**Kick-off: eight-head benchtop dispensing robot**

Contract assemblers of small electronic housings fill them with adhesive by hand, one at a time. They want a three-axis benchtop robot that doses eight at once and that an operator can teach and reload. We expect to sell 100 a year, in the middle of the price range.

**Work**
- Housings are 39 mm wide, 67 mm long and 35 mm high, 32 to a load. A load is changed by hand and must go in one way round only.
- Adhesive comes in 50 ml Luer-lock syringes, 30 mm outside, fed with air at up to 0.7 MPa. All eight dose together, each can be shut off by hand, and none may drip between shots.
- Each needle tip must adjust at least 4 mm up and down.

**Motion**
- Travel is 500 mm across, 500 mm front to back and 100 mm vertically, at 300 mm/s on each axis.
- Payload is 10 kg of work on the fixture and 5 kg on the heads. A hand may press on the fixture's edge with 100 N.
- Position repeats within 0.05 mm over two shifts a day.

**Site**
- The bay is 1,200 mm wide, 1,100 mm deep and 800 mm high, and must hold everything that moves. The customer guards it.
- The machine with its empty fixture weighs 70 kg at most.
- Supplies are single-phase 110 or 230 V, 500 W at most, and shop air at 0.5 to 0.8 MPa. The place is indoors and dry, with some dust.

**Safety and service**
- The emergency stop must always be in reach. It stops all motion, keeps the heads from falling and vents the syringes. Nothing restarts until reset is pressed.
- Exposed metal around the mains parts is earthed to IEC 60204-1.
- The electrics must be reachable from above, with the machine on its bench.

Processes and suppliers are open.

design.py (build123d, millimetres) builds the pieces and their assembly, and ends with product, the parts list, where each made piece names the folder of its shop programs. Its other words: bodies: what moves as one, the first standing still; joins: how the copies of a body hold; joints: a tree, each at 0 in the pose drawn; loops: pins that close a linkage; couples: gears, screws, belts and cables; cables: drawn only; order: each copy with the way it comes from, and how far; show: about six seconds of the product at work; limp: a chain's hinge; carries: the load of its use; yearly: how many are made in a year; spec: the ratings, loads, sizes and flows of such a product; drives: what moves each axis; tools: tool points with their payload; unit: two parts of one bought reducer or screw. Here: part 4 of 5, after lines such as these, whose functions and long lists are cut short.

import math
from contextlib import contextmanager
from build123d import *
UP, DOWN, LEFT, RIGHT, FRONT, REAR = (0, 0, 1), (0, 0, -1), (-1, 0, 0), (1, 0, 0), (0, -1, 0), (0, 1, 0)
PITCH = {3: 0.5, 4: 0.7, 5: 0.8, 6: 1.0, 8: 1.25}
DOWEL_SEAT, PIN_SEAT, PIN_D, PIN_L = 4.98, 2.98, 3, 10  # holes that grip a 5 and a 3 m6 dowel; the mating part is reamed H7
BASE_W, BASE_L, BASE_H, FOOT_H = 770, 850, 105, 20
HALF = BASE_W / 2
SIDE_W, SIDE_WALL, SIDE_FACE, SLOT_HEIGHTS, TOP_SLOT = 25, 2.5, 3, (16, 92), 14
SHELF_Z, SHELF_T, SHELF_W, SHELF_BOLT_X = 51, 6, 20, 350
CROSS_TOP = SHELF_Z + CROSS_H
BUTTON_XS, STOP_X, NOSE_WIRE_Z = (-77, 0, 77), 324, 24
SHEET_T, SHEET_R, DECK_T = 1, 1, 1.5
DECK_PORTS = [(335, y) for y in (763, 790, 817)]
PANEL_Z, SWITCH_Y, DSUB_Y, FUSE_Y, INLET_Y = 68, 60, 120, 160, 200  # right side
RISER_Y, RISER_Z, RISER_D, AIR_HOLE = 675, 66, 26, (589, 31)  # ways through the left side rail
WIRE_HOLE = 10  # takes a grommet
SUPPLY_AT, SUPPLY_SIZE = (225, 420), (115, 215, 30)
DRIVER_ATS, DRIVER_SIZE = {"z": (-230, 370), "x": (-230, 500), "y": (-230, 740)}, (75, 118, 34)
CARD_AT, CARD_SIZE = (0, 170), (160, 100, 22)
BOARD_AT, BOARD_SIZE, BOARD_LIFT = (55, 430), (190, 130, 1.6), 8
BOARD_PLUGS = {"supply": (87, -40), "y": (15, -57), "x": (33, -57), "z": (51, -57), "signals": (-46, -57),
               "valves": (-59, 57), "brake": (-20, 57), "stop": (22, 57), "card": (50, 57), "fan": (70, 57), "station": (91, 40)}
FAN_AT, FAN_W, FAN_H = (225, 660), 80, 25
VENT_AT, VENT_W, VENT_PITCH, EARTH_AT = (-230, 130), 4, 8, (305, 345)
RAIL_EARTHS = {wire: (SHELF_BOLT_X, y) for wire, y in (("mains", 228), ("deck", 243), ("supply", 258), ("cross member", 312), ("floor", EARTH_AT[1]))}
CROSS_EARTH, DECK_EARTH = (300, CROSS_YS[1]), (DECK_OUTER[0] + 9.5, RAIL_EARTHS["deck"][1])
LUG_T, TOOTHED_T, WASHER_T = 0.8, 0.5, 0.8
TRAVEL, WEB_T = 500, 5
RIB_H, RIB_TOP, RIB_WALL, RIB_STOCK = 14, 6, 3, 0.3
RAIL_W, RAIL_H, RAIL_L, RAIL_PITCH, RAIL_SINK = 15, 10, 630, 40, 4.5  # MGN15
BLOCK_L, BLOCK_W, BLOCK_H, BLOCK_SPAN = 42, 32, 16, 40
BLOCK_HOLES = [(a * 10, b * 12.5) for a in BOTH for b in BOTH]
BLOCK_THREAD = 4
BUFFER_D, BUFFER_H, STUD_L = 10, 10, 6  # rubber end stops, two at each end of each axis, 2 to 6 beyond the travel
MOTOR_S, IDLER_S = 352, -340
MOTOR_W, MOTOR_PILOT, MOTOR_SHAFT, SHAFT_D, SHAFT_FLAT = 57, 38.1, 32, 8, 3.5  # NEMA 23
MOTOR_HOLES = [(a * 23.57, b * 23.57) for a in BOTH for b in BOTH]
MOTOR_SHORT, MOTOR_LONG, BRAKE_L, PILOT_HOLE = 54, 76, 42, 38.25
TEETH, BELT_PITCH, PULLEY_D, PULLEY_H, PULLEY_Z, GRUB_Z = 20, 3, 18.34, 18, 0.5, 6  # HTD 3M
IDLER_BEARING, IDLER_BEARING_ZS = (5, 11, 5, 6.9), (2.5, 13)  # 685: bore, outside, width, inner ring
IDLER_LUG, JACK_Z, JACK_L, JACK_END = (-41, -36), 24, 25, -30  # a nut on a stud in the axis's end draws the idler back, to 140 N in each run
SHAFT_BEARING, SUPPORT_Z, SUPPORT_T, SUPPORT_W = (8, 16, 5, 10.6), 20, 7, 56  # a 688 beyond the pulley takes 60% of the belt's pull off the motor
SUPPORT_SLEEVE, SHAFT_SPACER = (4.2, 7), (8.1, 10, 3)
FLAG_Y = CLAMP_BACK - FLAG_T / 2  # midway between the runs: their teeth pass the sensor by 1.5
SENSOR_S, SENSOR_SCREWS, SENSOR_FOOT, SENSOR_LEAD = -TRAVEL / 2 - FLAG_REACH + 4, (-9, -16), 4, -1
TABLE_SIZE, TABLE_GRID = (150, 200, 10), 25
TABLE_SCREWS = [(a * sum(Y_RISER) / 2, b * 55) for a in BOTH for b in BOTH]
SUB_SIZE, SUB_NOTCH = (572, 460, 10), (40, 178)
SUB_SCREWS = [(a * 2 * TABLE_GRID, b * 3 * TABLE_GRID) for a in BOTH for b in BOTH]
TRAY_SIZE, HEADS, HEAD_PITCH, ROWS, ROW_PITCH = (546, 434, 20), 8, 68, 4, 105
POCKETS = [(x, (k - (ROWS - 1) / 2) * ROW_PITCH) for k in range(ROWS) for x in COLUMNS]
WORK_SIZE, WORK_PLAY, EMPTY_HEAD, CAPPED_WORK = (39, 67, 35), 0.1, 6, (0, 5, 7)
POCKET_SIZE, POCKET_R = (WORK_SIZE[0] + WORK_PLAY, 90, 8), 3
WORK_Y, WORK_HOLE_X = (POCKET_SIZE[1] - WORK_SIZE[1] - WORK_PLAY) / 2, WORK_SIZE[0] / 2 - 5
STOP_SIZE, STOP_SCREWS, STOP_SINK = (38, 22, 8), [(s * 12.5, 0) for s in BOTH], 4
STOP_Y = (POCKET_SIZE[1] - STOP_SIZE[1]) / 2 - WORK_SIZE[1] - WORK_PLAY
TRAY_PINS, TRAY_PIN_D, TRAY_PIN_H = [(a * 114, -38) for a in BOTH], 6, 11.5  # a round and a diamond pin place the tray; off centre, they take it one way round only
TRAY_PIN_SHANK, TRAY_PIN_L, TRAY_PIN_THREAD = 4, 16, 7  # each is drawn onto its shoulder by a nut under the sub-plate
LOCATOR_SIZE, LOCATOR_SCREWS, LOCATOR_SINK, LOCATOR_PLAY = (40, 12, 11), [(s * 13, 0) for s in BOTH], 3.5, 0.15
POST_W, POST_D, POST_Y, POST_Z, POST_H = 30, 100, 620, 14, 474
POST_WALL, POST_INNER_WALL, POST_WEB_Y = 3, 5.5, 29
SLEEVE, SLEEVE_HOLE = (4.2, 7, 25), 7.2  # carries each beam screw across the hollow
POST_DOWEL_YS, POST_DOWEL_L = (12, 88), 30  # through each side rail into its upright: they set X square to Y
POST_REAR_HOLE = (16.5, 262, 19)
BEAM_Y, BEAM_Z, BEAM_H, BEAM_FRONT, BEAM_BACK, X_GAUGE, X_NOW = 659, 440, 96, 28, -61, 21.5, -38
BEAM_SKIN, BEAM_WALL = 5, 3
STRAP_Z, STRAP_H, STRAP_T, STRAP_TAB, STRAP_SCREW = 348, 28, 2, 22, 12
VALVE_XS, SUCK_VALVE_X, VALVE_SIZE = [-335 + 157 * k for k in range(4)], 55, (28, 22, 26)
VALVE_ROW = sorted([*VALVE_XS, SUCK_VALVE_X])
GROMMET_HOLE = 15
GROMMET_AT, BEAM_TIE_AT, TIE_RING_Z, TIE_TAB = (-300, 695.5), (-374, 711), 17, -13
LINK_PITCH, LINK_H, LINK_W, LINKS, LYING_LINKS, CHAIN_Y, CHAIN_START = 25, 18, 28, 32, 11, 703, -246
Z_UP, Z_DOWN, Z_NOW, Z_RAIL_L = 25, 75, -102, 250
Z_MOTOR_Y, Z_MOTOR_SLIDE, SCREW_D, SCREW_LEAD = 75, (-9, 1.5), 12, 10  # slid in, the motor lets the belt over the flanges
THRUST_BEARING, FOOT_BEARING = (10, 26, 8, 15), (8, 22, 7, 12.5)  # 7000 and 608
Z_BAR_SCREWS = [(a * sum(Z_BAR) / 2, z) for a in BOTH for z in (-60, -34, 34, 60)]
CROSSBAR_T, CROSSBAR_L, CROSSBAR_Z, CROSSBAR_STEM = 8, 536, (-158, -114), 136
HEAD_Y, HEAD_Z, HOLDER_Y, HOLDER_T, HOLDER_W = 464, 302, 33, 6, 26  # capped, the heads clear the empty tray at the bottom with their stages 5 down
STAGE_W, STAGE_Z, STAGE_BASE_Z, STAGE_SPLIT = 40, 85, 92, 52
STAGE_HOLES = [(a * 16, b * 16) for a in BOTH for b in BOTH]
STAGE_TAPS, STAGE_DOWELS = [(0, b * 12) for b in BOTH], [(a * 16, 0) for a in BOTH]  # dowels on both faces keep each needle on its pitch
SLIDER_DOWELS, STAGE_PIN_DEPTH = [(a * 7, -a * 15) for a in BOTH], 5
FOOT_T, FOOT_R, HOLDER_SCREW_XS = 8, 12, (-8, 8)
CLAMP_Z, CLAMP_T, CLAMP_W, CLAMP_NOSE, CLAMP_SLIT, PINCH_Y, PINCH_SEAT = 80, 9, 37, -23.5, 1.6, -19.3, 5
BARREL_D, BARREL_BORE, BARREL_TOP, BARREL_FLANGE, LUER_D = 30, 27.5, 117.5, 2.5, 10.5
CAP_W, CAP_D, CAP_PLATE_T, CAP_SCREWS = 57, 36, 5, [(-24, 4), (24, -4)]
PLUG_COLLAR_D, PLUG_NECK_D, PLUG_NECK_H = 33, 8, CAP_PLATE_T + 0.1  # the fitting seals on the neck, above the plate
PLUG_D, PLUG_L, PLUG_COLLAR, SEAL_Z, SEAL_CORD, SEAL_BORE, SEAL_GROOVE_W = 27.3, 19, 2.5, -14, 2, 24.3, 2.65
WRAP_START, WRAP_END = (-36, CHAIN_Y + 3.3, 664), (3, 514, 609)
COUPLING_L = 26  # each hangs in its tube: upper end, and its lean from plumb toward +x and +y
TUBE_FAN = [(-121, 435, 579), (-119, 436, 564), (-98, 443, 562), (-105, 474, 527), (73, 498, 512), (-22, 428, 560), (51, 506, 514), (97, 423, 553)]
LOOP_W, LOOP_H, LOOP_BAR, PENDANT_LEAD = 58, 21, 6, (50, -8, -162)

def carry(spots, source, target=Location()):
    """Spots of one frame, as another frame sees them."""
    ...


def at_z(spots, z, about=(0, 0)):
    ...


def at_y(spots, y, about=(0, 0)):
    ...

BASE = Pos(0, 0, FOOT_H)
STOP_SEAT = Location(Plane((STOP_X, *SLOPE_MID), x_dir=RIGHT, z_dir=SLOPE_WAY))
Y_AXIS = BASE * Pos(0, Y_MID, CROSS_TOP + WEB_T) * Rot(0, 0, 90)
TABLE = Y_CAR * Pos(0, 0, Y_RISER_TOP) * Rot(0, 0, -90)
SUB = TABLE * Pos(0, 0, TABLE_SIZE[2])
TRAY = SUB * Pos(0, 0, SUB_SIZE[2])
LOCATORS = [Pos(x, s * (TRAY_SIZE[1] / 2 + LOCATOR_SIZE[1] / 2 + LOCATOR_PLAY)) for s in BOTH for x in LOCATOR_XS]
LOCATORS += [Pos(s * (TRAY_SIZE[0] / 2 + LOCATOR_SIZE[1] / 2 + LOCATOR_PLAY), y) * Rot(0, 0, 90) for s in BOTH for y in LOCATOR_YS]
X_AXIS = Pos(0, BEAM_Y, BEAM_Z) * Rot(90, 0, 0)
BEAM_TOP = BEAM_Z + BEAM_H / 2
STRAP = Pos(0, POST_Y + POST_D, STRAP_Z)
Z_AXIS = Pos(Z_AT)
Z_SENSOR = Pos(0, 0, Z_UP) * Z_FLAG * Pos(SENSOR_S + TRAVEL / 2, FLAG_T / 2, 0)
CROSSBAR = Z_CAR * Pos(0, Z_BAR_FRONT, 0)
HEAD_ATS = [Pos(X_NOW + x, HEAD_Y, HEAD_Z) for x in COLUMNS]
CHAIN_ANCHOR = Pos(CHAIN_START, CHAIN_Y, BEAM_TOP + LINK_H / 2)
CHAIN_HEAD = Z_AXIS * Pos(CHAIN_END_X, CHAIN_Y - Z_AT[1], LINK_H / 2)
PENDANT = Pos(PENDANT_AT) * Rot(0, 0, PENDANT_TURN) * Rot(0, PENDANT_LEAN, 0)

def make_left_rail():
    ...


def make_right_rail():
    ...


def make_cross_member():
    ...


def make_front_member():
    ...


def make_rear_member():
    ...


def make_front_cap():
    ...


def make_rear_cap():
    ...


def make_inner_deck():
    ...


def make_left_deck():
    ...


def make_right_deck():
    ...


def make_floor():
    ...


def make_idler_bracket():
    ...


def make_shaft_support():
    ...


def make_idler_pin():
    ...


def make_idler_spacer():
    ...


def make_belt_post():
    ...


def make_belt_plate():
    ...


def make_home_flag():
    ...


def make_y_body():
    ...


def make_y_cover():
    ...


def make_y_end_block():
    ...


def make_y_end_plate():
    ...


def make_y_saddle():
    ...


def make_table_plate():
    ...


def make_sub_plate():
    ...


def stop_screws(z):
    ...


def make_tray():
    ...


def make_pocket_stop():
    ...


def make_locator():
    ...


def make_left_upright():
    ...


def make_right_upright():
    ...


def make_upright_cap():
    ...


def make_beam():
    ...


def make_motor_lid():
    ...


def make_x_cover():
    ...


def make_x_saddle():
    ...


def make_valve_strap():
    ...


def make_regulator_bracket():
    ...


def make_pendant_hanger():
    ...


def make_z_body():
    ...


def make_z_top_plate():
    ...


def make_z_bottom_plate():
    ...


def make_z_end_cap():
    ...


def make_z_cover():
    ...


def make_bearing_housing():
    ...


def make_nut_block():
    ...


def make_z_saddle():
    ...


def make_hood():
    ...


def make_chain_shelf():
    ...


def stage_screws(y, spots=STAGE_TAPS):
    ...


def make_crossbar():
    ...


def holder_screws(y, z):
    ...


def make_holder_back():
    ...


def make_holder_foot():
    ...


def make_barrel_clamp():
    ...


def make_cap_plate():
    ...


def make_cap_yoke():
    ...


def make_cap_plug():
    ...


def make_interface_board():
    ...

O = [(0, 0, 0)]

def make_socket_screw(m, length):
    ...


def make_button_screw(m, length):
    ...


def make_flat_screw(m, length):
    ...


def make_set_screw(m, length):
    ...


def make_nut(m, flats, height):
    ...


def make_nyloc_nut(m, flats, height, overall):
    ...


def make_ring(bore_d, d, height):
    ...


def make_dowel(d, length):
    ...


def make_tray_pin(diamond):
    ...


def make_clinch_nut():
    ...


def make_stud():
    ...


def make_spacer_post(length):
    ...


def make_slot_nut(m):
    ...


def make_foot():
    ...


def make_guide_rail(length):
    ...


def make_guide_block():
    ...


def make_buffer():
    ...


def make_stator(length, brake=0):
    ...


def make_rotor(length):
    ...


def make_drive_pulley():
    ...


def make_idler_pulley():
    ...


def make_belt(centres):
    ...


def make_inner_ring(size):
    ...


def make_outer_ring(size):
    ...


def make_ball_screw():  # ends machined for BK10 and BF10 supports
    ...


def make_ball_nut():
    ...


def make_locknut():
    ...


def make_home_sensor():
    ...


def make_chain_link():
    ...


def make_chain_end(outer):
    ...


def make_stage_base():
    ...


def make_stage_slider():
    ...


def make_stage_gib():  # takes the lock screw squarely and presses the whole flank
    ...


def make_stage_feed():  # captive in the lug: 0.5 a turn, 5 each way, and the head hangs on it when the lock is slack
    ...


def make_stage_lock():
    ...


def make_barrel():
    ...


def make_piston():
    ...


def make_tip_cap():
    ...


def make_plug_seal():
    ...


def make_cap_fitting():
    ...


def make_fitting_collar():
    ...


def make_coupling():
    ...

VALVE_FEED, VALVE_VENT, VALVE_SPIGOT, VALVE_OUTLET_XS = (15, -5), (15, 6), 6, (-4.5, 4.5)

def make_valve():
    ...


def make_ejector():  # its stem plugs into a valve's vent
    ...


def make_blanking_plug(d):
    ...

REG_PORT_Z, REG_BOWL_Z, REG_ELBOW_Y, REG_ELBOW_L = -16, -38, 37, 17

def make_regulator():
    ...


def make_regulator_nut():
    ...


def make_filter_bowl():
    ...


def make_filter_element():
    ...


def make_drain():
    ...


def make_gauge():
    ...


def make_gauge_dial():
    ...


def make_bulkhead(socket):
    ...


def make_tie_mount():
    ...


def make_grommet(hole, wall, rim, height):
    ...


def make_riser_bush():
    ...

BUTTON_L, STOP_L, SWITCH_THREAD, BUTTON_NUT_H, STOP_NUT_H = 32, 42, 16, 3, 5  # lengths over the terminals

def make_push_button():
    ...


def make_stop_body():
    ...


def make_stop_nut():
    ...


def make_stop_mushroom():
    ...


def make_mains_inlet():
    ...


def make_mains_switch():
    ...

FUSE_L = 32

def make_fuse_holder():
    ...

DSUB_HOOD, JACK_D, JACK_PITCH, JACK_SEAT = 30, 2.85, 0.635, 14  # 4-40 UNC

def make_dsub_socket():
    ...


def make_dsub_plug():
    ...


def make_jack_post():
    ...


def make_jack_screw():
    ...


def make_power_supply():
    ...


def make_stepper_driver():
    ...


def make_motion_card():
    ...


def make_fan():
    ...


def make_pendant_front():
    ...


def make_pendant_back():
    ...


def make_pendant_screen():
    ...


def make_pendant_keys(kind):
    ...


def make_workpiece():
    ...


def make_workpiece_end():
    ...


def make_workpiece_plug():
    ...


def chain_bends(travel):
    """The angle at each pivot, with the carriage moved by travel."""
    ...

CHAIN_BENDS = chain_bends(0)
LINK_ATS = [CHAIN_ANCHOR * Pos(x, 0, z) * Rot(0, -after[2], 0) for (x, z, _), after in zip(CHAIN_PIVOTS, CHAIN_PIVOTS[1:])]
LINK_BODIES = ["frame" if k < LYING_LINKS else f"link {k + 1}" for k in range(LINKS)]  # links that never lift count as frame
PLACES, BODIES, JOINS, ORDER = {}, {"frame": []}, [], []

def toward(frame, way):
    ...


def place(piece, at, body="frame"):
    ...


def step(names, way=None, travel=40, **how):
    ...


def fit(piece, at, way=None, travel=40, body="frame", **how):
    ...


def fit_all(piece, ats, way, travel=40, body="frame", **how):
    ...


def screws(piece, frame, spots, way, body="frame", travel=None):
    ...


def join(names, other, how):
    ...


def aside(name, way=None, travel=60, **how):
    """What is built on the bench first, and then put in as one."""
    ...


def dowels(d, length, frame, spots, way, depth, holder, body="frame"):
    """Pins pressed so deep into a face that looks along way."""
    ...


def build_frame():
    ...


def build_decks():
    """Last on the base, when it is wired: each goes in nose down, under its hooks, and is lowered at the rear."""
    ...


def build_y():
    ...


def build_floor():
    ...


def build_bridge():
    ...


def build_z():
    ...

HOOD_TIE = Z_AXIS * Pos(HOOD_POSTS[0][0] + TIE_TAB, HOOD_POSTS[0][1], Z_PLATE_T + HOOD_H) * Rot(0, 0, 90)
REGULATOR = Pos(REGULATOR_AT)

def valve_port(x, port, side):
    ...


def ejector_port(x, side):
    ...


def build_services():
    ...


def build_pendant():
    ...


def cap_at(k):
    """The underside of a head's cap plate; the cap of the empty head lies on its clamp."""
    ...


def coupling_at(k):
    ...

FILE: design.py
def build_heads():
    with aside("crossbar with holders", FRONT):
        fit("Crossbar", CROSSBAR, body="head")
        dowels(PIN_D, PIN_L, CROSSBAR, stage_screws(0, STAGE_DOWELS), FRONT, PIN_L - STAGE_PIN_DEPTH, "Crossbar-1", "head")
        for head in HEAD_ATS:
            step([place(f"Stage {part}", head, "head") for part in ("base", "slider", "gib", "feed", "lock")], FRONT)
        screws("Button screw M4x16", CROSSBAR, stage_screws(CROSSBAR_T), REAR, "head")
        for k, head in enumerate(HEAD_ATS):
            with aside(f"holder {k + 1}", FRONT):
                back = fit("Holder back", head, body="head")
                dowels(PIN_D, PIN_L, head, at_y(SLIDER_DOWELS, HOLDER_Y + HOLDER_T, (0, STAGE_Z)), REAR, PIN_L - STAGE_PIN_DEPTH, back, "head")
                step([place("Holder foot", head, "head"), place("Barrel clamp", head * Pos(0, 0, CLAMP_Z), "head")], FRONT)
                screws("Flat screw M3x12", head, [s for z in (-FOOT_T / 2, CLAMP_Z + CLAMP_T / 2) for s in holder_screws(HOLDER_Y + HOLDER_T, z)], REAR, "head")
                screws("Socket screw M3x12", head, [(PINCH_SEAT, PINCH_Y, CLAMP_Z + CLAMP_T / 2)], RIGHT, "head", 22)
            screws("Socket screw M3x8", head, at_y(STAGE_HOLES, HOLDER_Y + 3, (0, STAGE_Z)), FRONT, "head", 14)
    screws("Socket screw M5x12", CROSSBAR, at_y(Z_BAR_SCREWS, 5 - CROSSBAR_T), FRONT, "head", 20)
    for k, head in enumerate(HEAD_ATS):
        cap = cap_at(k)
        with aside(f"barrel {k + 1}", UP, 140):
            yoke = fit("Cap yoke", cap * Pos(0, 0, -PLUG_COLLAR - BARREL_FLANGE * (k != EMPTY_HEAD) - CAP_PLATE_T), body="head")
            if k != EMPTY_HEAD:
                barrel = fit("Barrel", head, UP, 135, "head")
                join([barrel], f"Barrel clamp-{k + 1}", "clamp")
                join([fit("Piston", head, UP, 45, "head")], barrel, "press")
            else:
                join([yoke], f"Barrel clamp-{k + 1}", "rests")
            with aside(f"air cap {k + 1}", UP, 30):
                fit("Cap plug", cap, body="head")
                fit("Plug seal", cap * Pos(0, 0, SEAL_Z), DOWN, 10, "head")
                fit("Cap plate", cap, UP, 10, "head")
                step([place(part, cap * Pos(0, 0, PLUG_NECK_H), "head") for part in ("Cap fitting", "Fitting collar")], UP, 15)
            screws("Socket screw M3x16", cap, at_z(CAP_SCREWS, CAP_PLATE_T), UP, "head")
        screws("Set screw M3x6", head, [(0, -LUER_D / 2 - 6, -FOOT_T / 2)], FRONT, "head")
        if k != EMPTY_HEAD:
            join([fit("Tip cap", head, DOWN, 15, "head")], barrel, "press")  # twisted onto the Luer taper
    fit_all("Tube coupling", [coupling_at(k) for k in range(HEADS)], UP, body="head")


def build_fixture():
    fit("Table plate", TABLE, UP, body="table")
    screws("Socket screw M5x12", TABLE, at_z(TABLE_SCREWS, TABLE_SIZE[2] - 5.5), UP, "table", 20)
    with aside("sub-plate with locators", UP, 20):
        fit("Sub plate", SUB, body="table")
        step([place(pin, TRAY * Pos(*spot), "table") for pin, spot in zip(("Round pin", "Diamond pin"), TRAY_PINS)], UP, TRAY_PIN_L + 2)
        for piece, z in (("Washer M4", 0), ("Nut M4", -WASHER_T)):
            screws(piece, SUB, at_z(TRAY_PINS, z), DOWN, "table")
        fit_all("Locator", [TRAY * at for at in LOCATORS], UP, body="table")
        screws("Socket screw M3x16", TRAY, [s for at in LOCATORS for s in carry(at_z(LOCATOR_SCREWS, LOCATOR_SIZE[2] - LOCATOR_SINK), at)], UP, "table", 22)
    screws("Socket screw M5x12", SUB, at_z(SUB_SCREWS, SUB_SIZE[2] - 5.5), UP, "table", 20)
    floor = TRAY_SIZE[2] - POCKET_SIZE[2]
    with aside("tray with stops", UP, 20):
        fit("Tray", TRAY, body="table")
        fit_all("Pocket stop", [TRAY * Pos(x, y + STOP_Y, floor) for x, y in POCKETS], UP, 15, "table")
        screws("Button screw M4x12", TRAY, stop_screws(floor + STOP_SIZE[2] - STOP_SINK), UP, "table", 22)
    join(["Tray-1"], "Sub plate-1", "rests")
    for k, (x, y) in enumerate(POCKETS[-HEADS:]):
        at = TRAY * Pos(x, y + WORK_Y, floor)
        parts = ["Loose plug"] if k == EMPTY_HEAD else ["Workpiece"] + ["Workpiece end"] * (k in CAPPED_WORK)
        join(step([place(part, at, "table") for part in parts], UP, 20)[:1], "Tray-1", "rests")


for build in (build_frame, build_y, build_floor, build_bridge, build_z, build_services, build_decks, build_pendant, build_heads, build_fixture):
    build()


def copies(piece, solid):
    return [at * solid for at in PLACES[piece]]


if __name__ == "__main__":
    assembly = Compound(children=[
        *copies("Left rail", make_left_rail()),  # Left rail
        *copies("Right rail", make_right_rail()),  # Right rail
        *copies("Cross member", make_cross_member()),  # Cross member
        *copies("Front member", make_front_member()),  # Front member
        *copies("Rear member", make_rear_member()),  # Rear member
        *copies("Y body", make_y_body()),  # Y body
        *copies("Y cover", make_y_cover()),  # Y cover
        *copies("Left upright", make_left_upright()),  # Left upright
        *copies("Right upright", make_right_upright()),  # Right upright
        *copies("Beam", make_beam()),  # Beam
        *copies("X cover", make_x_cover()),  # X cover
        *copies("Z body", make_z_body()),  # Z body
        *copies("Z cover", make_z_cover()),  # Z cover
        *copies("Idler bracket", make_idler_bracket()),  # Idler bracket
        *copies("Shaft support", make_shaft_support()),  # Shaft support
        *copies("Belt post", make_belt_post()),  # Belt post
        *copies("Y end block", make_y_end_block()),  # Y end block
        *copies("Y saddle", make_y_saddle()),  # Y saddle
        *copies("Table plate", make_table_plate()),  # Table plate
        *copies("X saddle", make_x_saddle()),  # X saddle
        *copies("Z top plate", make_z_top_plate()),  # Z top plate
        *copies("Z bottom plate", make_z_bottom_plate()),  # Z bottom plate
        *copies("Bearing housing", make_bearing_housing()),  # Bearing housing
        *copies("Nut block", make_nut_block()),  # Nut block
        *copies("Z saddle", make_z_saddle()),  # Z saddle
        *copies("Crossbar", make_crossbar()),  # Crossbar
        *copies("Holder back", make_holder_back()),  # Holder back
        *copies("Holder foot", make_holder_foot()),  # Holder foot
        *copies("Barrel clamp", make_barrel_clamp()),  # Barrel clamp
        *copies("Cap plate", make_cap_plate()),  # Cap plate
        *copies("Cap yoke", make_cap_yoke()),  # Cap yoke
        *copies("Cap plug", make_cap_plug()),  # Cap plug
        *copies("Idler spacer", make_idler_spacer()),  # Idler spacer
        *copies("Rear cap", make_rear_cap()),  # Rear cap
        *copies("Y end plate", make_y_end_plate()),  # Y end plate
        *copies("Upright cap", make_upright_cap()),  # Upright cap
        *copies("Motor lid", make_motor_lid()),  # Motor lid
        *copies("Valve strap", make_valve_strap()),  # Valve strap
        *copies("Hood", make_hood()),  # Hood
        *copies("Chain shelf", make_chain_shelf()),  # Chain shelf
        *copies("Belt plate", make_belt_plate()),  # Belt plate
        *copies("Pendant hanger", make_pendant_hanger()),  # Pendant hanger
        *copies("Idler pin", make_idler_pin()),  # Idler pin
        *copies("Front cap", make_front_cap()),  # Front cap
        *copies("Inner deck", make_inner_deck()),  # Inner deck
        *copies("Left deck", make_left_deck()),  # Left deck
        *copies("Right deck", make_right_deck()),  # Right deck
        *copies("Floor", make_floor()),  # Floor
        *copies("Home flag", make_home_flag()),  # Home flag
        *copies("Regulator bracket", make_regulator_bracket()),  # Regulator bracket
        *copies("Sub plate", make_sub_plate()),  # Sub plate
        *copies("Tray", make_tray()),  # Tray
        *copies("Pocket stop", make_pocket_stop()),  # Pocket stop
        *copies("Locator", make_locator()),  # Locator
        *copies("Z end cap", make_z_end_cap()),  # Z end cap
        *copies("Interface board", make_interface_board()),  # Interface board
        *copies("Guide rail", make_guide_rail(RAIL_L)),  # Guide rail
        *copies("Guide block", make_guide_block()),  # Guide block
        *copies("Z guide rail", make_guide_rail(Z_RAIL_L)),  # Z guide rail
        *copies("Z guide block", make_guide_block()),  # Z guide block
        *copies("Buffer", make_buffer()),  # Buffer
        *copies("X motor", make_stator(MOTOR_SHORT)),  # X motor
        *copies("X rotor", make_rotor(MOTOR_SHORT)),  # X rotor
        *copies("Y motor", make_stator(MOTOR_LONG)),  # Y motor
        *copies("Y rotor", make_rotor(MOTOR_LONG)),  # Y rotor
        *copies("Z motor", make_stator(MOTOR_SHORT, BRAKE_L)),  # Z motor
        *copies("Z rotor", make_rotor(MOTOR_SHORT)),  # Z rotor
        *copies("Drive pulley", make_drive_pulley()),  # Drive pulley
        *copies("Idler pulley", make_idler_pulley()),  # Idler pulley
        *copies("Long belt", make_belt(MOTOR_S - IDLER_S)),  # Long belt
        *copies("Z belt", make_belt(Z_MOTOR_Y)),  # Z belt
        *copies("Idler bearing inner ring", make_inner_ring(IDLER_BEARING)),  # Idler bearing inner ring
        *copies("Idler bearing outer ring", make_outer_ring(IDLER_BEARING)),  # Idler bearing outer ring
        *copies("Shaft bearing inner ring", make_inner_ring(SHAFT_BEARING)),  # Shaft bearing inner ring
        *copies("Shaft bearing outer ring", make_outer_ring(SHAFT_BEARING)),  # Shaft bearing outer ring
        *copies("Foot bearing inner ring", make_inner_ring(FOOT_BEARING)),  # Foot bearing inner ring
        *copies("Foot bearing outer ring", make_outer_ring(FOOT_BEARING)),  # Foot bearing outer ring
        *copies("Thrust bearing inner ring", make_inner_ring(THRUST_BEARING)),  # Thrust bearing inner ring
        *copies("Thrust bearing outer ring", make_outer_ring(THRUST_BEARING)),  # Thrust bearing outer ring
        *copies("Ball screw", make_ball_screw()),  # Ball screw
        *copies("Ball nut", make_ball_nut()),  # Ball nut
        *copies("Locknut", make_locknut()),  # Locknut
        *copies("Home sensor", make_home_sensor()),  # Home sensor
        *copies("Chain link", make_chain_link()),  # Chain link
        *copies("Chain anchor", make_chain_end(True)),  # Chain anchor
        *copies("Chain head", make_chain_end(False)),  # Chain head
        *copies("Stage base", make_stage_base()),  # Stage base
        *copies("Stage slider", make_stage_slider()),  # Stage slider
        *copies("Stage gib", make_stage_gib()),  # Stage gib
        *copies("Stage feed", make_stage_feed()),  # Stage feed
        *copies("Stage lock", make_stage_lock()),  # Stage lock
        *copies("Barrel", make_barrel()),  # Barrel
        *copies("Tip cap", make_tip_cap()),  # Tip cap
        *copies("Plug seal", make_plug_seal()),  # Plug seal
        *copies("Cap fitting", make_cap_fitting()),  # Cap fitting
        *copies("Fitting collar", make_fitting_collar()),  # Fitting collar
        *copies("Tube coupling", make_coupling()),  # Tube coupling
        *copies("Solenoid valve", make_valve()),  # Solenoid valve
        *copies("Vacuum ejector", make_ejector()),  # Vacuum ejector
        *copies("Blanking plug", make_blanking_plug(6)),  # Blanking plug
        *copies("Small blanking plug", make_blanking_plug(4)),  # Small blanking plug
        *copies("Regulator", make_regulator()),  # Regulator
        *copies("Regulator nut", make_regulator_nut()),  # Regulator nut
        *copies("Filter bowl", make_filter_bowl()),  # Filter bowl
        *copies("Filter element", make_filter_element()),  # Filter element
        *copies("Drain", make_drain()),  # Drain
        *copies("Gauge", make_gauge()),  # Gauge
        *copies("Gauge dial", make_gauge_dial()),  # Gauge dial
        *copies("Air bulkhead", make_bulkhead(False)),  # Air bulkhead
        *copies("Pedal socket", make_bulkhead(True)),  # Pedal socket
        *copies("Station socket", make_bulkhead(True)),  # Station socket
        *copies("Panel nut M12", make_nut(12, 14, 3)),  # Panel nut M12
        *copies("Tie mount", make_tie_mount()),  # Tie mount
        *copies("Beam grommet", make_grommet(GROMMET_HOLE, BEAM_SKIN, 5.5, 3)),  # Beam grommet
        *copies("Upright grommet", make_grommet(POST_REAR_HOLE[2], POST_WALL, 1.5, 1.5)),  # Upright grommet
        *copies("Wire grommet", make_grommet(WIRE_HOLE, 3, 1, 1.5)),  # Wire grommet
        *copies("Switch grommet", make_grommet(GROMMET_HOLE, SIDE_WALL, 1.5, 1.5)),  # Switch grommet
        *copies("Riser bush", make_riser_bush()),  # Riser bush
        *copies("Toothed washer", make_ring(4.3, 8, TOOTHED_T)),  # Toothed washer
        *copies("Piston", make_piston()),  # Piston
        *copies("Push button", make_push_button()),  # Push button
        *copies("Stop button", make_stop_body()),  # Stop button
        *copies("Stop mushroom", make_stop_mushroom()),  # Stop mushroom
        *copies("Stop nut", make_stop_nut()),  # Stop nut
        *copies("Button nut", make_nut(19, 22, BUTTON_NUT_H)),  # Button nut
        *copies("Mains inlet", make_mains_inlet()),  # Mains inlet
        *copies("Fuse holder", make_fuse_holder()),  # Fuse holder
        *copies("Mains switch", make_mains_switch()),  # Mains switch
        *copies("Pendant socket", make_dsub_socket()),  # Pendant socket
        *copies("Pendant plug", make_dsub_plug()),  # Pendant plug
        *copies("Jack post", make_jack_post()),  # Jack post
        *copies("Jack screw", make_jack_screw()),  # Jack screw
        *copies("Power supply", make_power_supply()),  # Power supply
        *copies("Stepper driver", make_stepper_driver()),  # Stepper driver
        *copies("Motion card", make_motion_card()),  # Motion card
        *copies("Fan", make_fan()),  # Fan
        *copies("Pendant front", make_pendant_front()),  # Pendant front
        *copies("Pendant back", make_pendant_back()),  # Pendant back
        *copies("Pendant screen", make_pendant_screen()),  # Pendant screen
        *copies("White keys", make_pendant_keys("w")),  # White keys
        *copies("Dark keys", make_pendant_keys("d")),  # Dark keys
        *copies("Blue keys", make_pendant_keys("b")),  # Blue keys
        *copies("Red keys", make_pendant_keys("r")),  # Red keys
        *copies("Workpiece", make_workpiece()),  # Workpiece
        *copies("Workpiece end", make_workpiece_end()),  # Workpiece end
        *copies("Loose plug", make_workpiece_plug()),  # Loose plug
        *copies("Foot", make_foot()),  # Foot
        *copies("Spacer M4x25", make_spacer_post(25)),  # Spacer M4x25
        *copies("Spacer M4x35", make_spacer_post(35)),  # Spacer M4x35
        *copies("Spacer M4x50", make_spacer_post(50)),  # Spacer M4x50
        *copies("Spacer M4x55", make_spacer_post(55)),  # Spacer M4x55
        *copies("Spacer M4x60", make_spacer_post(60)),  # Spacer M4x60
        *copies("Screw sleeve", make_ring(*SLEEVE)),  # Screw sleeve
        *copies("Support sleeve 20", make_ring(*SUPPORT_SLEEVE, SUPPORT_Z)),  # Support sleeve 20
        *copies("Support sleeve 6", make_ring(*SUPPORT_SLEEVE, SUPPORT_Z - RIB_H)),  # Support sleeve 6
        *copies("Shaft spacer", make_ring(*SHAFT_SPACER)),  # Shaft spacer
        *copies("Slot nut M4", make_slot_nut(4)),  # Slot nut M4
        *copies("Slot nut M5", make_slot_nut(5)),  # Slot nut M5
        *copies("Clinch nut M4", make_clinch_nut()),  # Clinch nut M4
        *copies("Standoff M3x8", make_ring(3, 4.2, BOARD_LIFT)),  # Standoff M3x8
        *copies("Earth stud", make_stud()),  # Earth stud
        *copies("Earth lug", make_ring(4.3, 9, LUG_T)),  # Earth lug
        *copies("Nut M4", make_nut(4, 7, 3.2)),  # Nut M4
        *copies("Nut M5", make_nut(5, 8, 4.7)),  # Nut M5
        *copies("Nyloc nut M3", make_nyloc_nut(3, 5.5, 2.4, 4)),  # Nyloc nut M3
        *copies("Washer M4", make_ring(4.3, 9, WASHER_T)),  # Washer M4
        *copies("Dowel 5x16", make_dowel(5, 16)),  # Dowel 5x16
        *copies("Dowel 5x30", make_dowel(5, POST_DOWEL_L)),  # Dowel 5x30
        *copies("Dowel 3x10", make_dowel(PIN_D, PIN_L)),  # Dowel 3x10
        *copies("Round pin", make_tray_pin(False)),  # Round pin
        *copies("Diamond pin", make_tray_pin(True)),  # Diamond pin
        *copies("Button screw M3x6", make_button_screw(3, 6)),  # Button screw M3x6
        *copies("Button screw M3x8", make_button_screw(3, 8)),  # Button screw M3x8
        *copies("Button screw M3x30", make_button_screw(3, 30)),  # Button screw M3x30
        *copies("Button screw M4x5", make_button_screw(4, 5)),  # Button screw M4x5
        *copies("Button screw M4x6", make_button_screw(4, 6)),  # Button screw M4x6
        *copies("Button screw M4x8", make_button_screw(4, 8)),  # Button screw M4x8
        *copies("Button screw M4x10", make_button_screw(4, 10)),  # Button screw M4x10
        *copies("Button screw M4x12", make_button_screw(4, 12)),  # Button screw M4x12
        *copies("Button screw M4x16", make_button_screw(4, 16)),  # Button screw M4x16
        *copies("Button screw M4x20", make_button_screw(4, 20)),  # Button screw M4x20
        *copies("Button screw M4x40", make_button_screw(4, 40)),  # Button screw M4x40
        *copies("Flat screw M3x12", make_flat_screw(3, 12)),  # Flat screw M3x12
        *copies("Set screw M3x6", make_set_screw(3, 6)),  # Set screw M3x6
        *copies("Set screw M4x4", make_set_screw(4, 4)),  # Set screw M4x4
        *copies("Set screw M4x25", make_set_screw(4, JACK_L)),  # Set screw M4x25
        *copies("Socket screw M3x6", make_socket_screw(3, 6)),  # Socket screw M3x6
        *copies("Socket screw M3x8", make_socket_screw(3, 8)),  # Socket screw M3x8

        *copies("Socket screw M3x10", make_socket_screw(3, 10)),  # Socket screw M3x10
        *copies("Socket screw M3x12", make_socket_screw(3, 12)),  # Socket screw M3x12
        *copies("Socket screw M3x14", make_socket_screw(3, 14)),  # Socket screw M3x14
        *copies("Socket screw M3x16", make_socket_screw(3, 16)),  # Socket screw M3x16
        *copies("Socket screw M4x8", make_socket_screw(4, 8)),  # Socket screw M4x8
        *copies("Socket screw M4x10", make_socket_screw(4, 10)),  # Socket screw M4x10
        *copies("Socket screw M4x12", make_socket_screw(4, 12)),  # Socket screw M4x12
        *copies("Socket screw M4x16", make_socket_screw(4, 16)),  # Socket screw M4x16
        *copies("Socket screw M4x20", make_socket_screw(4, 20)),  # Socket screw M4x20
        *copies("Socket screw M4x25", make_socket_screw(4, 25)),  # Socket screw M4x25
        *copies("Socket screw M4x30", make_socket_screw(4, 30)),  # Socket screw M4x30
        *copies("Socket screw M5x8", make_socket_screw(5, 8)),  # Socket screw M5x8
        *copies("Socket screw M5x12", make_socket_screw(5, 12)),  # Socket screw M5x12
        *copies("Socket screw M6x10", make_socket_screw(6, 10)),  # Socket screw M6x10
    ])


def made(folder, material, finish):
    return {"folder": folder, "material": material, "finish": finish}


def bought(name, material, finish=None, grams=None, threads=None, **more):
    extra = {"finish": finish, "grams": grams, "threads": threads}
    return {"bought": name, "material": material, **{key: value for key, value in extra.items() if value}, **more}


def threads(spots, way, m, length, male=False, pitch=None):
    return [{"male": male, "d": m, "pitch": pitch or PITCH[m], "from": list(spot), "to": [a + length * b for a, b in zip(spot, way)]} for spot in spots]


def spacer(length):
    ends = threads(O, DOWN, 4, STUD_L, True) + threads([(0, 0, length)], DOWN, 4, 10)
    return bought(f"hexagon spacer M4 x {length}, male and female", "brass", threads=ends)


def point(frame, spot=(0, 0, 0)):
    return list(carry([spot], frame)[0])


def spindle(name, on, frame, spot=(0, 0, 0)):
    return {"name": name, "type": "hinge", "on": on, "moves": name, "at": point(frame, spot), "axis": toward(frame, UP)}


def move(seconds, x=None, **axes):
    if x is None:
        return {"move": axes, "seconds": seconds}
    bends = chain_bends(x)
    rolled = {LINK_BODIES[k]: round(bends[k] - CHAIN_BENDS[k], 4) for k in range(LYING_LINKS, LINKS) if k not in CHAIN_CROWN}
    return {"move": {"x": x, **axes, **rolled}, "seconds": seconds, "steady": True}


CHAIN_CROWN = (19, 22)
EXTRUDED, MILLED, STAINLESS, PHENOLIC = "aluminium 6063-T6", "aluminium 6061-T6", "stainless steel 304", "phenolic laminate"
ANODISED, DECK_PAINT, ORANGE = "aluminium", "#b9bcc4 paint", "#b0521a plastic"
BLOCK_THREADS = threads(at_z(BLOCK_HOLES, BLOCK_H), DOWN, 3, BLOCK_THREAD)
MOTOR_THREADS = threads(at_z(MOTOR_HOLES, 0), DOWN, 4, 8)
TRAY_PIN_THREADS = threads([(0, 0, -TRAY_PIN_L)], UP, TRAY_PIN_SHANK, TRAY_PIN_THREAD, True)
X_MOTOR, Y_MOTOR = "stepper motor NEMA 23, M4 flange, 1.2 Nm 24 V 3 A", "stepper motor NEMA 23, M4 flange, 2.0 Nm 24 V 3 A"
Z_MOTOR = "stepper motor NEMA 23, M4 flange, 1.2 Nm 24 V 4.2 A 1.2 mH, with 24 V 5 W power-off brake"
AIR_UNIT, PENDANT_UNIT, DRAG_CHAIN = "filter-regulator G1/4 with gauge and elbows, 0.8 MPa", "teach pendant 5 V 1 W", "drag chain 15 x 20 R48"
STAGE_UNIT, STOP_UNIT = "dovetail stage 40 x 40 with feed screw and lock", "latching emergency stop switch 22 mm, two NC contacts, 24 V 3 A"
DEGREES_PER_MM = 360 / (TEETH * BELT_PITCH)
ROW_YS = [HEAD_Y - point(TRAY)[1] - y - WORK_Y for x, y in POCKETS[::-HEADS]]


# Cables and tubes


def flowing(body, stations):
    return [[body, [round(v, 3) for v in Vector(spot)], [round(v, 4) for v in Vector(way).normalized()]] for spot, way in stations]


def laid(body, d, corners):
    """Straight runs, bent at each corner to three diameters."""
    spots = [Vector(corner) for corner in corners]
    ways = [(b - a).normalized() for a, b in zip(spots, spots[1:])]
    stations = [(spots[0], ways[0])]
    for spot, before, after in zip(spots[1:], ways, ways[1:]):
        back = 3.05 * d * math.tan(math.radians(before.get_angle(after)) / 2)
        stations += [(spot - before * back, before), (spot + after * back, after)]
    return flowing(body, stations + [(spots[-1], ways[-1])])


def cable(d, corners, finish="black rubber", then=()):
    return {"d": d, "finish": finish, "through": laid("frame", d, corners) + list(then)}


FLOOR_TOP, PLUG_Z, DRIVER_PLUG_Z, HIGH_LANE = FOOT_H + SHEET_T, 35, 38, 62
RISER_LANE, RISER_MOUTH = -405, -345
RISER_SLOTS = {"x": (-6.5, 3.5), "z": (-6.5, -3.5), "brake": (-1, -4.5), "z home": (-1, -0.5), "x home": (-1, 3.5), "air": (8, 0),
               **{k: (3, 3.2 * k - 4.8) for k in range(len(VALVE_ROW))}}
CHAIN_SLOTS = {"z": (-6.6, 0), "brake": (-6.6, -5.2), "z home": (-6.6, 5), "tubes": (WRAP_START[1] - CHAIN_Y, 0)}
GROMMET_SLOTS = {"z": (0, -2.8, 25), "brake": (2.2, 2.6, 14), "z home": (-2, 3, 33)}
SUPPLY_TERMINALS = {"live": 38, "neutral": 28, "earth": 18, "24 V": -25}
DRIVER_TERMINALS = {"step": -27, "power": 12, "motor": 32}
WIRE_D, TUBE_D, WRAP_D, BUNDLE_R, BUNDLE_Y, BUNDLE_LAY = 2.8, 4, 15, 4.65, 772, -132
BUNDLE = sorted([(0, 0)] + [tuple(spot.position)[:2] for spot in PolarLocations(BUNDLE_R, HEADS - 1, 10)])  # seven tubes round one


def to_supply(terminal):
    x, y = SUPPLY_AT[0] + SUPPLY_TERMINALS[terminal], SUPPLY_AT[1] - SUPPLY_SIZE[1] / 2 + 2
    return [(x, y - 24, PLUG_Z), (x, y, PLUG_Z)]


def to_driver(axis, terminal, lane):
    x, y = DRIVER_ATS[axis]
    return [(lane, y + DRIVER_TERMINALS[terminal], DRIVER_PLUG_Z), (x + DRIVER_SIZE[0] / 2 + 10, y + DRIVER_TERMINALS[terminal], DRIVER_PLUG_Z)]


def to_board(plug, z, aside=0):
    x, y = BOARD_AT[0] + BOARD_PLUGS[plug][0] + aside, BOARD_AT[1] + BOARD_PLUGS[plug][1]
    return [(x, y, z), (x, y, FOOT_H + BOARD_LIFT + BOARD_SIZE[2])]


def to_card(way, along):
    x, y = (CARD_AT[k] + way[k] * CARD_SIZE[k] / 2 + along * (not way[k]) for k in (0, 1))
    return [(x + 30 * way[0], y + 30 * way[1], PLUG_Z), (x, y, PLUG_Z)]


def up_the_upright(slot, lane, top, z=HIGH_LANE):
    """From a lane of the base through the left rail, and up inside the upright."""
    y, low = RISER_Y + RISER_SLOTS[slot][0], RISER_SLOTS[slot][1]
    return [(lane, 622, z), (lane, y, FOOT_H + RISER_Z + low), (RISER_LANE + low, y, FOOT_H + RISER_Z + low), (RISER_LANE + low, y, top)]


def into_the_beam(slot, lane, z=HIGH_LANE):
    corners = up_the_upright(slot, lane, BEAM_Z - RISER_SLOTS[slot][1], z)
    return corners + [(RISER_MOUTH, *corners[-1][1:])]


def chain_slot(slot, at, x):
    return point(at, (x, *CHAIN_SLOTS[slot]))


def through_the_chain(slot):
    return [station for k in range(LYING_LINKS - 1, LINKS)
            for station in flowing(LINK_BODIES[k], [(chain_slot(slot, LINK_ATS[k], LINK_PITCH / 2), toward(LINK_ATS[k], RIGHT))])]


def off_the_chain(slot, x):
    return (x, CHAIN_Y + CHAIN_SLOTS[slot][0], CHAIN_HEAD.position.Z - CHAIN_SLOTS[slot][1])


def carriage_lead(slot, d, start, lane, turn_x, end, z=HIGH_LANE):
    x, y, crest = (a + b for a, b in zip((*GROMMET_AT, BEAM_TOP), GROMMET_SLOTS[slot]))
    rise = into_the_beam(slot, lane, z)
    rise += [(x, y, rise[-1][2]), (x, y, crest), chain_slot(slot, CHAIN_ANCHOR, -6), chain_slot(slot, CHAIN_ANCHOR, 20)]
    drop = off_the_chain(slot, turn_x)
    return cable(d, start + rise, then=through_the_chain(slot) + laid("carriage", d, [off_the_chain(slot, -14), drop, (*drop[:2], end[0][2]), (end[0][0], drop[1], end[0][2]), *end]))


def valve_lead(k):
    x, y, z = VALVE_ROW[k], POST_Y + POST_D + 36 + 3.5 * k, STRAP_Z - 15
    on_top = k == len(VALVE_ROW) - 1  # the last lead leaves over the other four
    rise = up_the_upright(k, 4 * k - 98, POST_Z + POST_REAR_HOLE[1] + 1 + 3.2 * on_top)
    start = to_board("valves", HIGH_LANE, 5 * k - 10)[::-1]
    start += [(start[0][0], 510 + 5 * k, HIGH_LANE), (rise[0][0], 545 + 5 * k, HIGH_LANE)]
    x_out = AIR_X if on_top else rise[-1][0] + 1.9
    return cable(3, start + rise + [(x_out, 702, rise[-1][2]), (x_out, 731, rise[-1][2]), (7 * k - 376, y, z), (x, y, z), (x, STRAP.position.Y + STRAP_T + VALVE_SIZE[1], z)])


# The bundle of tubes runs behind the valves, over the left upright, through the chain, and in its wrap over the hood
TO_THE_WRAP = laid("frame", 5.6, [(-365, BUNDLE_Y, STRAP_Z), (-388, BUNDLE_Y, STRAP_Z), (-402, 731, BEAM_TOP + 7), *[(x, BEAM_TIE_AT[1], BEAM_TOP + TIE_RING_Z) for x in (-386, -340)],
                                  chain_slot("tubes", CHAIN_ANCHOR, -40), chain_slot("tubes", CHAIN_ANCHOR, 20)])
TO_THE_WRAP += through_the_chain("tubes") + laid("carriage", 5.6, [off_the_chain("tubes", -14), off_the_chain("tubes", WRAP_START[0]), WRAP_START])
WRAP = flowing("carriage", [(WRAP_START, UP), ((-31, 660, 710), (0.08, -1, -0.03)), (point(HOOD_TIE, (0, 0, TIE_RING_Z)), FRONT), ((-23, 566, 702), (0.1, -1, 0)),
                            ((-9, 519, 655), (0.25, -0.05, -1)), (WRAP_END, (0.1, -0.1, -1))])


def in_bundle(k):
    """The stations of tube k, beside those of the bundle's middle; its slight lay brings each tube out toward its head."""
    stations, moved, last, side = TO_THE_WRAP[:-1] + WRAP[1:], [], Vector(LEFT), Vector(REAR)
    steps = [math.dist(a[1], b[1]) for a, b in zip(stations, stations[1:])]
    for (body, spot, way), ahead in zip(stations, steps + [0]):
        way = Vector(way)
        side, last = side - (last + way) * side.dot(way) / (1 + last.dot(way)), way
        moved += flowing(body, [(Vector(spot) + side * BUNDLE[k][0] + way.cross(side) * BUNDLE[k][1], way)])
        side = side.rotate(Axis((0, 0, 0), way), BUNDLE_LAY * ahead / sum(steps))
    return moved


def shot_tube(k):
    """From a valve to a barrel's cap, with slack below the wrap for the whole Z stroke."""
    outlet = (VALVE_XS[k // 2] + VALVE_OUTLET_XS[k % 2], STRAP.position.Y + STRAP_T + VALVE_SIZE[1] + VALVE_SPIGOT, STRAP_Z)
    run = in_bundle(k)
    first, at, cap = run[0][1], coupling_at(k), Vector(point(cap_at(k), (0, 0, PLUG_NECK_H + 11)))
    fan = [(TUBE_FAN[k], at.position - Vector(WRAP_END)), (at.position, toward(at, UP)), (point(at, (0, 0, COUPLING_L)), toward(at, UP)), (cap, DOWN), (cap - (0, 0, 9), DOWN)]
    return cable(TUBE_D, [outlet, (outlet[0], *first[1:]), first], "clear", run[1:] + flowing("head", fan))


def button_lead(x, d, radius, length, end):
    """From the terminals at a switch's lower side, down the front member and out through its grommet."""
    tags = point(BASE * Pos(x - STOP_X, 0, 0) * STOP_SEAT, (0, -radius, 5 - length))
    z = FOOT_H + NOSE_WIRE_Z
    return cable(d, [tags, (x, -29, tags[2] - tags[1] - 29), (x, -29, z), (x, 30, z), *end])


def driver_feed(axis, y, x, *lane):
    """From the board's front edge to the left, and on to a driver."""
    rise = to_board(axis, 47)[::-1]
    return cable(5, [*rise, (rise[0][0], y, 47), (x, y, 47), *lane, *to_driver(axis, "power", -130)])


def earth_wire(wire, *corners):
    x, y = RAIL_EARTHS[wire]
    return cable(WIRE_D, [(x - LUG_R, y, RAIL_LUG_Z), *corners], "#7fae2b plastic")


def suck_tube(side, x):
    outlet = (SUCK_VALVE_X + VALVE_OUTLET_XS[side > 0], STRAP.position.Y + STRAP_T + VALVE_SIZE[1] + VALVE_SPIGOT, STRAP_Z)
    tee = ejector_port(x, -side)
    return {"d": TUBE_D, "finish": "clear", "through": flowing("frame", [(outlet, REAR), ((outlet[0] + side * 20, *tee[1:]), (side, 0, 0)), (tee, (side, 0, 0))])}


MAINS_Z, INLET_BACK, SWITCH_BACK, LUG_R, LUG_LIFT = FOOT_H + PANEL_Z, HALF - 42, HALF - 19, 4.3, TOOTHED_T + LUG_T + WIRE_D / 2
LUG_Z, RAIL_LUG_Z, CROSS_LUG_Z, DECK_LUG_Z = FLOOR_TOP + LUG_LIFT, FOOT_H + SHELF_Z + LUG_LIFT, FOOT_H + CROSS_TOP + LUG_LIFT, FOOT_H + CROSS_TOP - LUG_LIFT
Y_HOME, X_HOME, Z_HOME = point(Y_AXIS, (SENSOR_S + SENSOR_LEAD, FLAG_Y, 0)), point(X_AXIS, (SENSOR_S + SENSOR_LEAD, FLAG_Y, 0)), point(Z_SENSOR, (SENSOR_LEAD, 0, 0))
X_SOCKET, Y_SOCKET = (point(frame, (MOTOR_S - MOTOR_W / 2 - 6, 0, 10 - WEB_T - length)) for frame, length in ((X_AXIS, MOTOR_SHORT), (Y_AXIS, MOTOR_LONG)))
Z_SOCKET = point(Z_AXIS, (MOTOR_W / 2 + 6, Z_MOTOR_Y, 10 - MOTOR_SHORT))
BRAKE_SOCKET = point(Z_AXIS, (MOTOR_W / 2 - 1, Z_MOTOR_Y, -MOTOR_SHORT - BRAKE_L / 2))
AIR_OUT, AIR_Z = point(REGULATOR, (0, REG_ELBOW_Y, REG_PORT_Z - REG_ELBOW_L)), FOOT_H + AIR_HOLE[1]
AIR_WAY = up_the_upright("air", -320, POST_Z + POST_REAR_HOLE[1] - 4)
AIR_X = -HALF - POST_REAR_HOLE[0]

# Mains, 110 or 230 V: live from the filtered inlet through a 6.3 A fuse and the switch to the power supply.
# Earth goes to a screw of its own on the right rail; from there one wire each bonds the supply, the floor, the cross member over the mains wires and the right deck.
# 24 V, 14.6 A, from the power supply to the interface board's screw terminal, 11.5 A at most; the board splits it:
#   drives, 10.2 A, through relays K1 and K2 in series: X and Y drivers 3 A (5 A fuse each), Z driver 4.2 A (7.5 A fuse)
#   coils, 0.8 A (1 A fuse), through the first contacts of both stops in series: brake 0.2 A, five valves 0.1 A each, and the card's stop input
#   standing, 0.5 A (1 A fuse): motion card with its three home sensors, buttons, pedal and pendant (5 V, 0.2 A from the card), the fan,
#   and through the second contacts of both stops in series the coils of K1 and K2
# The second stop stands outside the guard, in a station with three more buttons. Its lead has seven wires: two for each stop contact,
# and three for the buttons, which share the 24 V that feeds its second contact.
# The card steps each driver by its own cable, each driver feeds its motor by a four-core cable, and the card's outputs switch valves, brake and relays through Q1 to Q8.
# The stop cuts brake and valves at once: the brake holds within 0.06 s and the barrels vent. A capacitor keeps the relays in for 0.2 s more; then the drives go dead.
# They stay dead until reset is pressed: the card then closes K1, which charges the drivers through 22 ohms, and K2, which bridges the resistor.
# Air, 0.5 to 0.8 MPa, set to 0.7 at most: regulator, five valves in a row with its end plugged. Four feed two barrels each, and each vents through an ejector
# and silencer of its own. The fifth feeds the ejectors, so suck-back stops with the machine; each ejector's needle sets it, from none to a few kPa.
# The coupling of the empty seventh head is shut, which vents its outlet; the air fitting in the deck is spare.
CABLES = [
    cable(WIRE_D, [(INLET_BACK, INLET_Y - 9, MAINS_Z), (325, INLET_Y - 9, MAINS_Z), (325, FUSE_Y + 3, MAINS_Z), (HALF - FUSE_L, FUSE_Y + 3, MAINS_Z)], "brown plastic"),
    cable(WIRE_D, [(HALF - FUSE_L, FUSE_Y - 3, MAINS_Z), (305, FUSE_Y - 3, MAINS_Z), (305, SWITCH_Y + 4, MAINS_Z), (SWITCH_BACK, SWITCH_Y + 4, MAINS_Z)], "brown plastic"),
    cable(WIRE_D, [(SWITCH_BACK, SWITCH_Y - 4, MAINS_Z), (290, SWITCH_Y - 4, MAINS_Z), (290, 235, MAINS_Z), *to_supply("live")], "brown plastic"),
    cable(WIRE_D, [(INLET_BACK, INLET_Y, MAINS_Z), (312, INLET_Y, MAINS_Z), (253, 235, PLUG_Z), to_supply("neutral")[1]], "blue plastic"),
    earth_wire("mains", (322, RAIL_EARTHS["mains"][1], RAIL_LUG_Z), (322, INLET_Y + 9, MAINS_Z), (INLET_BACK, INLET_Y + 9, MAINS_Z)),
    earth_wire("supply", (310, RAIL_EARTHS["supply"][1], RAIL_LUG_Z), (243, RAIL_EARTHS["supply"][1], PLUG_Z), to_supply("earth")[1]),
    earth_wire("floor", (330, EARTH_AT[1], RAIL_LUG_Z), (330, EARTH_AT[1], LUG_Z), (EARTH_AT[0] + LUG_R, EARTH_AT[1], LUG_Z)),
    earth_wire("cross member", *[(CROSS_EARTH[0], RAIL_EARTHS["cross member"][1], z) for z in (RAIL_LUG_Z, CROSS_LUG_Z)], (CROSS_EARTH[0], CROSS_EARTH[1] + LUG_R, CROSS_LUG_Z)),
    earth_wire("deck", (215, DECK_EARTH[1], RAIL_LUG_Z), (215, 90, RAIL_LUG_Z), (DECK_EARTH[0], 90, DECK_LUG_Z),  # a loop, so that the deck can be laid aside
               (DECK_EARTH[0], DECK_EARTH[1] - LUG_R, DECK_LUG_Z)),
    cable(6, [*to_supply("24 V")[::-1], (150, 290, 45), (142, 340, 60), *to_board("supply", 60)]),
    cable(4, [*to_board("card", 60)[::-1], (116, 450, 60), (116, 330, 60), (54, 290, 55), *to_card(REAR, 54)]),
    cable(6, [*to_board("signals", 55)[::-1], (9, 290, 55), *to_card(REAR, 9)]),
    cable(3, [(FAN_AT[0] - FAN_W / 2, FAN_AT[1], 40), (125, FAN_AT[1], 40), (125, 600, 55), *to_board("fan", 55)]),
    driver_feed("z", 326, -100),
    driver_feed("x", 333, -60, (-60, 512, 42)),
    driver_feed("y", 340, -52, (-52, 620, 48), (-130, 700, 42)),
    *[cable(4, [*to_card(LEFT, 15 * k - 20)[::-1], (6 * k - 166, 150 + 15 * k, 24), (6 * k - 166, DRIVER_ATS[axis][1] - 67, 24), *to_driver(axis, "step", 6 * k - 166)])
      for k, axis in enumerate("zxy")],
    cable(6, [to_driver("y", "motor", 0)[1], to_driver("y", "motor", -60)[0], (-60, 690, Y_SOCKET[2]), (0, 690, Y_SOCKET[2]), Y_SOCKET]),
    cable(6, [*to_driver("x", "motor", -148)[::-1], (-148, 575, HIGH_LANE), *into_the_beam("x", -148), (-300, 685, 410), (200, 685, 410), (270, *X_SOCKET[1:]), X_SOCKET]),
    carriage_lead("z", 6, [*to_driver("z", "motor", -158)[::-1], (-158, 445, HIGH_LANE)], -158, -52, [(25, *Z_SOCKET[1:]), Z_SOCKET]),
    carriage_lead("brake", 4, [*to_board("brake", 56)[::-1], (35, 515, 56), (-120, 545, 56)], -120, -60, [(12, *BRAKE_SOCKET[1:]), BRAKE_SOCKET], 56),
    carriage_lead("z home", 3, [*to_card(REAR, -55)[::-1], (-112, 300, HIGH_LANE)], -112, -42, [(16, 616, 612), (Z_HOME[0], 616, Z_HOME[2]), Z_HOME]),
    cable(3, [*to_card(REAR, -45)[::-1], (-106, 305, HIGH_LANE), *into_the_beam("x home", -106), (X_HOME[0], RISER_Y - 1, X_HOME[2]), X_HOME]),
    cable(3, [Y_HOME, (*Y_HOME[:2], 80), (Y_HOME[0] - 20, 70, 60), *to_card(FRONT, -20)]),
    *[valve_lead(k) for k in range(len(VALVE_ROW))],
    *[button_lead(x, 3, 8.5, BUTTON_L, to_card(FRONT, x * 0.7)) for x in BUTTON_XS],
    button_lead(STOP_X, 4, 10.5, STOP_L, [(124, 100, 66), (124, 440, 66), *to_board("stop", 66)]),
    cable(5, [(HALF - DSUB_HOOD, DSUB_Y, MAINS_Z), (328, DSUB_Y, MAINS_Z), (328, DSUB_Y, PLUG_Z), *to_card(RIGHT, -20)]),
    cable(4, [(*DECK_PORTS[0], FOOT_H + BASE_H - 12), (*DECK_PORTS[0], 26), (158, DECK_PORTS[0][1], 26), (158, 240, 26), *to_card(RIGHT, 20)]),
    cable(5, [(*DECK_PORTS[1], FOOT_H + BASE_H - 12), (*DECK_PORTS[1], 26), (146, DECK_PORTS[1][1], 26), (146, 600, 26), (146, 530, 50), *to_board("station", 50)]),
    {"d": 6, "finish": "#d9741a rubber", "through": flowing("frame", [
        (point(PENDANT, PENDANT_LEAD), toward(PENDANT, RIGHT)), ((420, 524, 115), (0.1, -0.5, -0.85)), ((412, 380, 12), FRONT), ((440, 250, 10), (0.45, -1, 0)),
        ((478, 160, 55), (0.1, -0.8, 0.6)), ((HALF + 44, DSUB_Y, MAINS_Z), LEFT)])},
    cable(6, [AIR_OUT, (*AIR_OUT[:2], AIR_Z), (-280, AIR_OUT[1], AIR_Z), (-280, AIR_WAY[1][1], AIR_Z), *AIR_WAY[1:], (AIR_X, 708, AIR_WAY[-1][2]), (AIR_X, 742, AIR_WAY[-1][2]),
              (AIR_X, *valve_port(0, VALVE_FEED, 0)[1:]), valve_port(VALVE_ROW[0], VALVE_FEED, -1)], "clear"),
    *[cable(6, [valve_port(a, VALVE_FEED, 1), valve_port(b, VALVE_FEED, -1)], "clear") for a, b in zip(VALVE_ROW, VALVE_ROW[1:])],
    suck_tube(-1, VALVE_XS[2]), suck_tube(1, VALVE_XS[3]),
    *[cable(TUBE_D, [ejector_port(a, 1), ejector_port(b, -1)], "clear") for a, b in zip(VALVE_XS, VALVE_XS[1:3])],
    {"d": WRAP_D, "finish": "black rubber", "through": WRAP},
    *[shot_tube(k) for k in range(HEADS)],
]

product = {
    "name": "Eight-head benchtop dispensing robot",
    "yearly": 100,
    "pieces": {
        "Left rail": made("left_rail", EXTRUDED, ANODISED),
        "Right rail": made("right_rail", EXTRUDED, ANODISED),
        "Cross member": made("cross_member", EXTRUDED, ANODISED),
        "Front member": made("front_member", EXTRUDED, ANODISED),
        "Rear member": made("rear_member", EXTRUDED, ANODISED),
        "Y body": made("y_body", EXTRUDED, ANODISED),
        "Y cover": made("y_cover", EXTRUDED, ANODISED),
        "Left upright": made("left_upright", EXTRUDED, ANODISED),
        "Right upright": made("right_upright", EXTRUDED, ANODISED),
        "Beam": made("beam", EXTRUDED, ANODISED),
        "X cover": made("x_cover", EXTRUDED, ANODISED),
        "Z body": made("z_body", EXTRUDED, ANODISED),
        "Z cover": made("z_cover", EXTRUDED, ANODISED),
        "Idler bracket": made("idler_bracket", MILLED, ANODISED),
        "Shaft support": made("shaft_support", MILLED, ANODISED),
        "Belt post": made("belt_post", MILLED, ANODISED),
        "Y end block": made("y_end_block", MILLED, ANODISED),
        "Y saddle": made("y_saddle", MILLED, ANODISED),
        "Table plate": made("table_plate", MILLED, ANODISED),
        "X saddle": made("x_saddle", MILLED, ANODISED),
        "Z top plate": made("z_top_plate", MILLED, ANODISED),
        "Z bottom plate": made("z_bottom_plate", MILLED, ANODISED),
        "Bearing housing": made("bearing_housing", MILLED, ANODISED),
        "Nut block": made("nut_block", MILLED, ANODISED),
        "Z saddle": made("z_saddle", MILLED, ANODISED),
        "Crossbar": made("crossbar", MILLED, ANODISED),
        "Holder back": made("holder_back", MILLED, ANODISED),
        "Holder foot": made("holder_foot", MILLED, ANODISED),
        "Barrel clamp": made("barrel_clamp", MILLED, ANODISED),
        "Cap plate": made("cap_plate", MILLED, ANODISED),
        "Cap yoke": made("cap_yoke", MILLED, ANODISED),
        "Cap plug": made("cap_plug", MILLED, ANODISED),
        "Idler spacer": made("idler_spacer", "free-cutting steel 11SMnPb30", "blackened steel"),
        "Rear cap": made("rear_cap", STAINLESS, "stainless steel"),
        "Y end plate": made("y_end_plate", STAINLESS, "stainless steel"),
        "Upright cap": made("upright_cap", STAINLESS, "stainless steel"),
        "Motor lid": made("motor_lid", STAINLESS, "stainless steel"),
        "Valve strap": made("valve_strap", STAINLESS, "stainless steel"),
        "Hood": made("hood", STAINLESS, "stainless steel"),
        "Chain shelf": made("chain_shelf", STAINLESS, "stainless steel"),
        "Belt plate": made("belt_plate", STAINLESS, "stainless steel"),
        "Pendant hanger": made("pendant_hanger", "aluminium 5052-H32", ANODISED),
        "Idler pin": made("idler_pin", "alloy steel 42CrMo4", "blackened steel"),
        "Front cap": made("front_cap", "steel DC01", "#3a3d46 paint"),
        "Inner deck": made("inner_deck", "aluminium 5052-H32", DECK_PAINT),
        "Left deck": made("left_deck", "aluminium 5052-H32", DECK_PAINT),
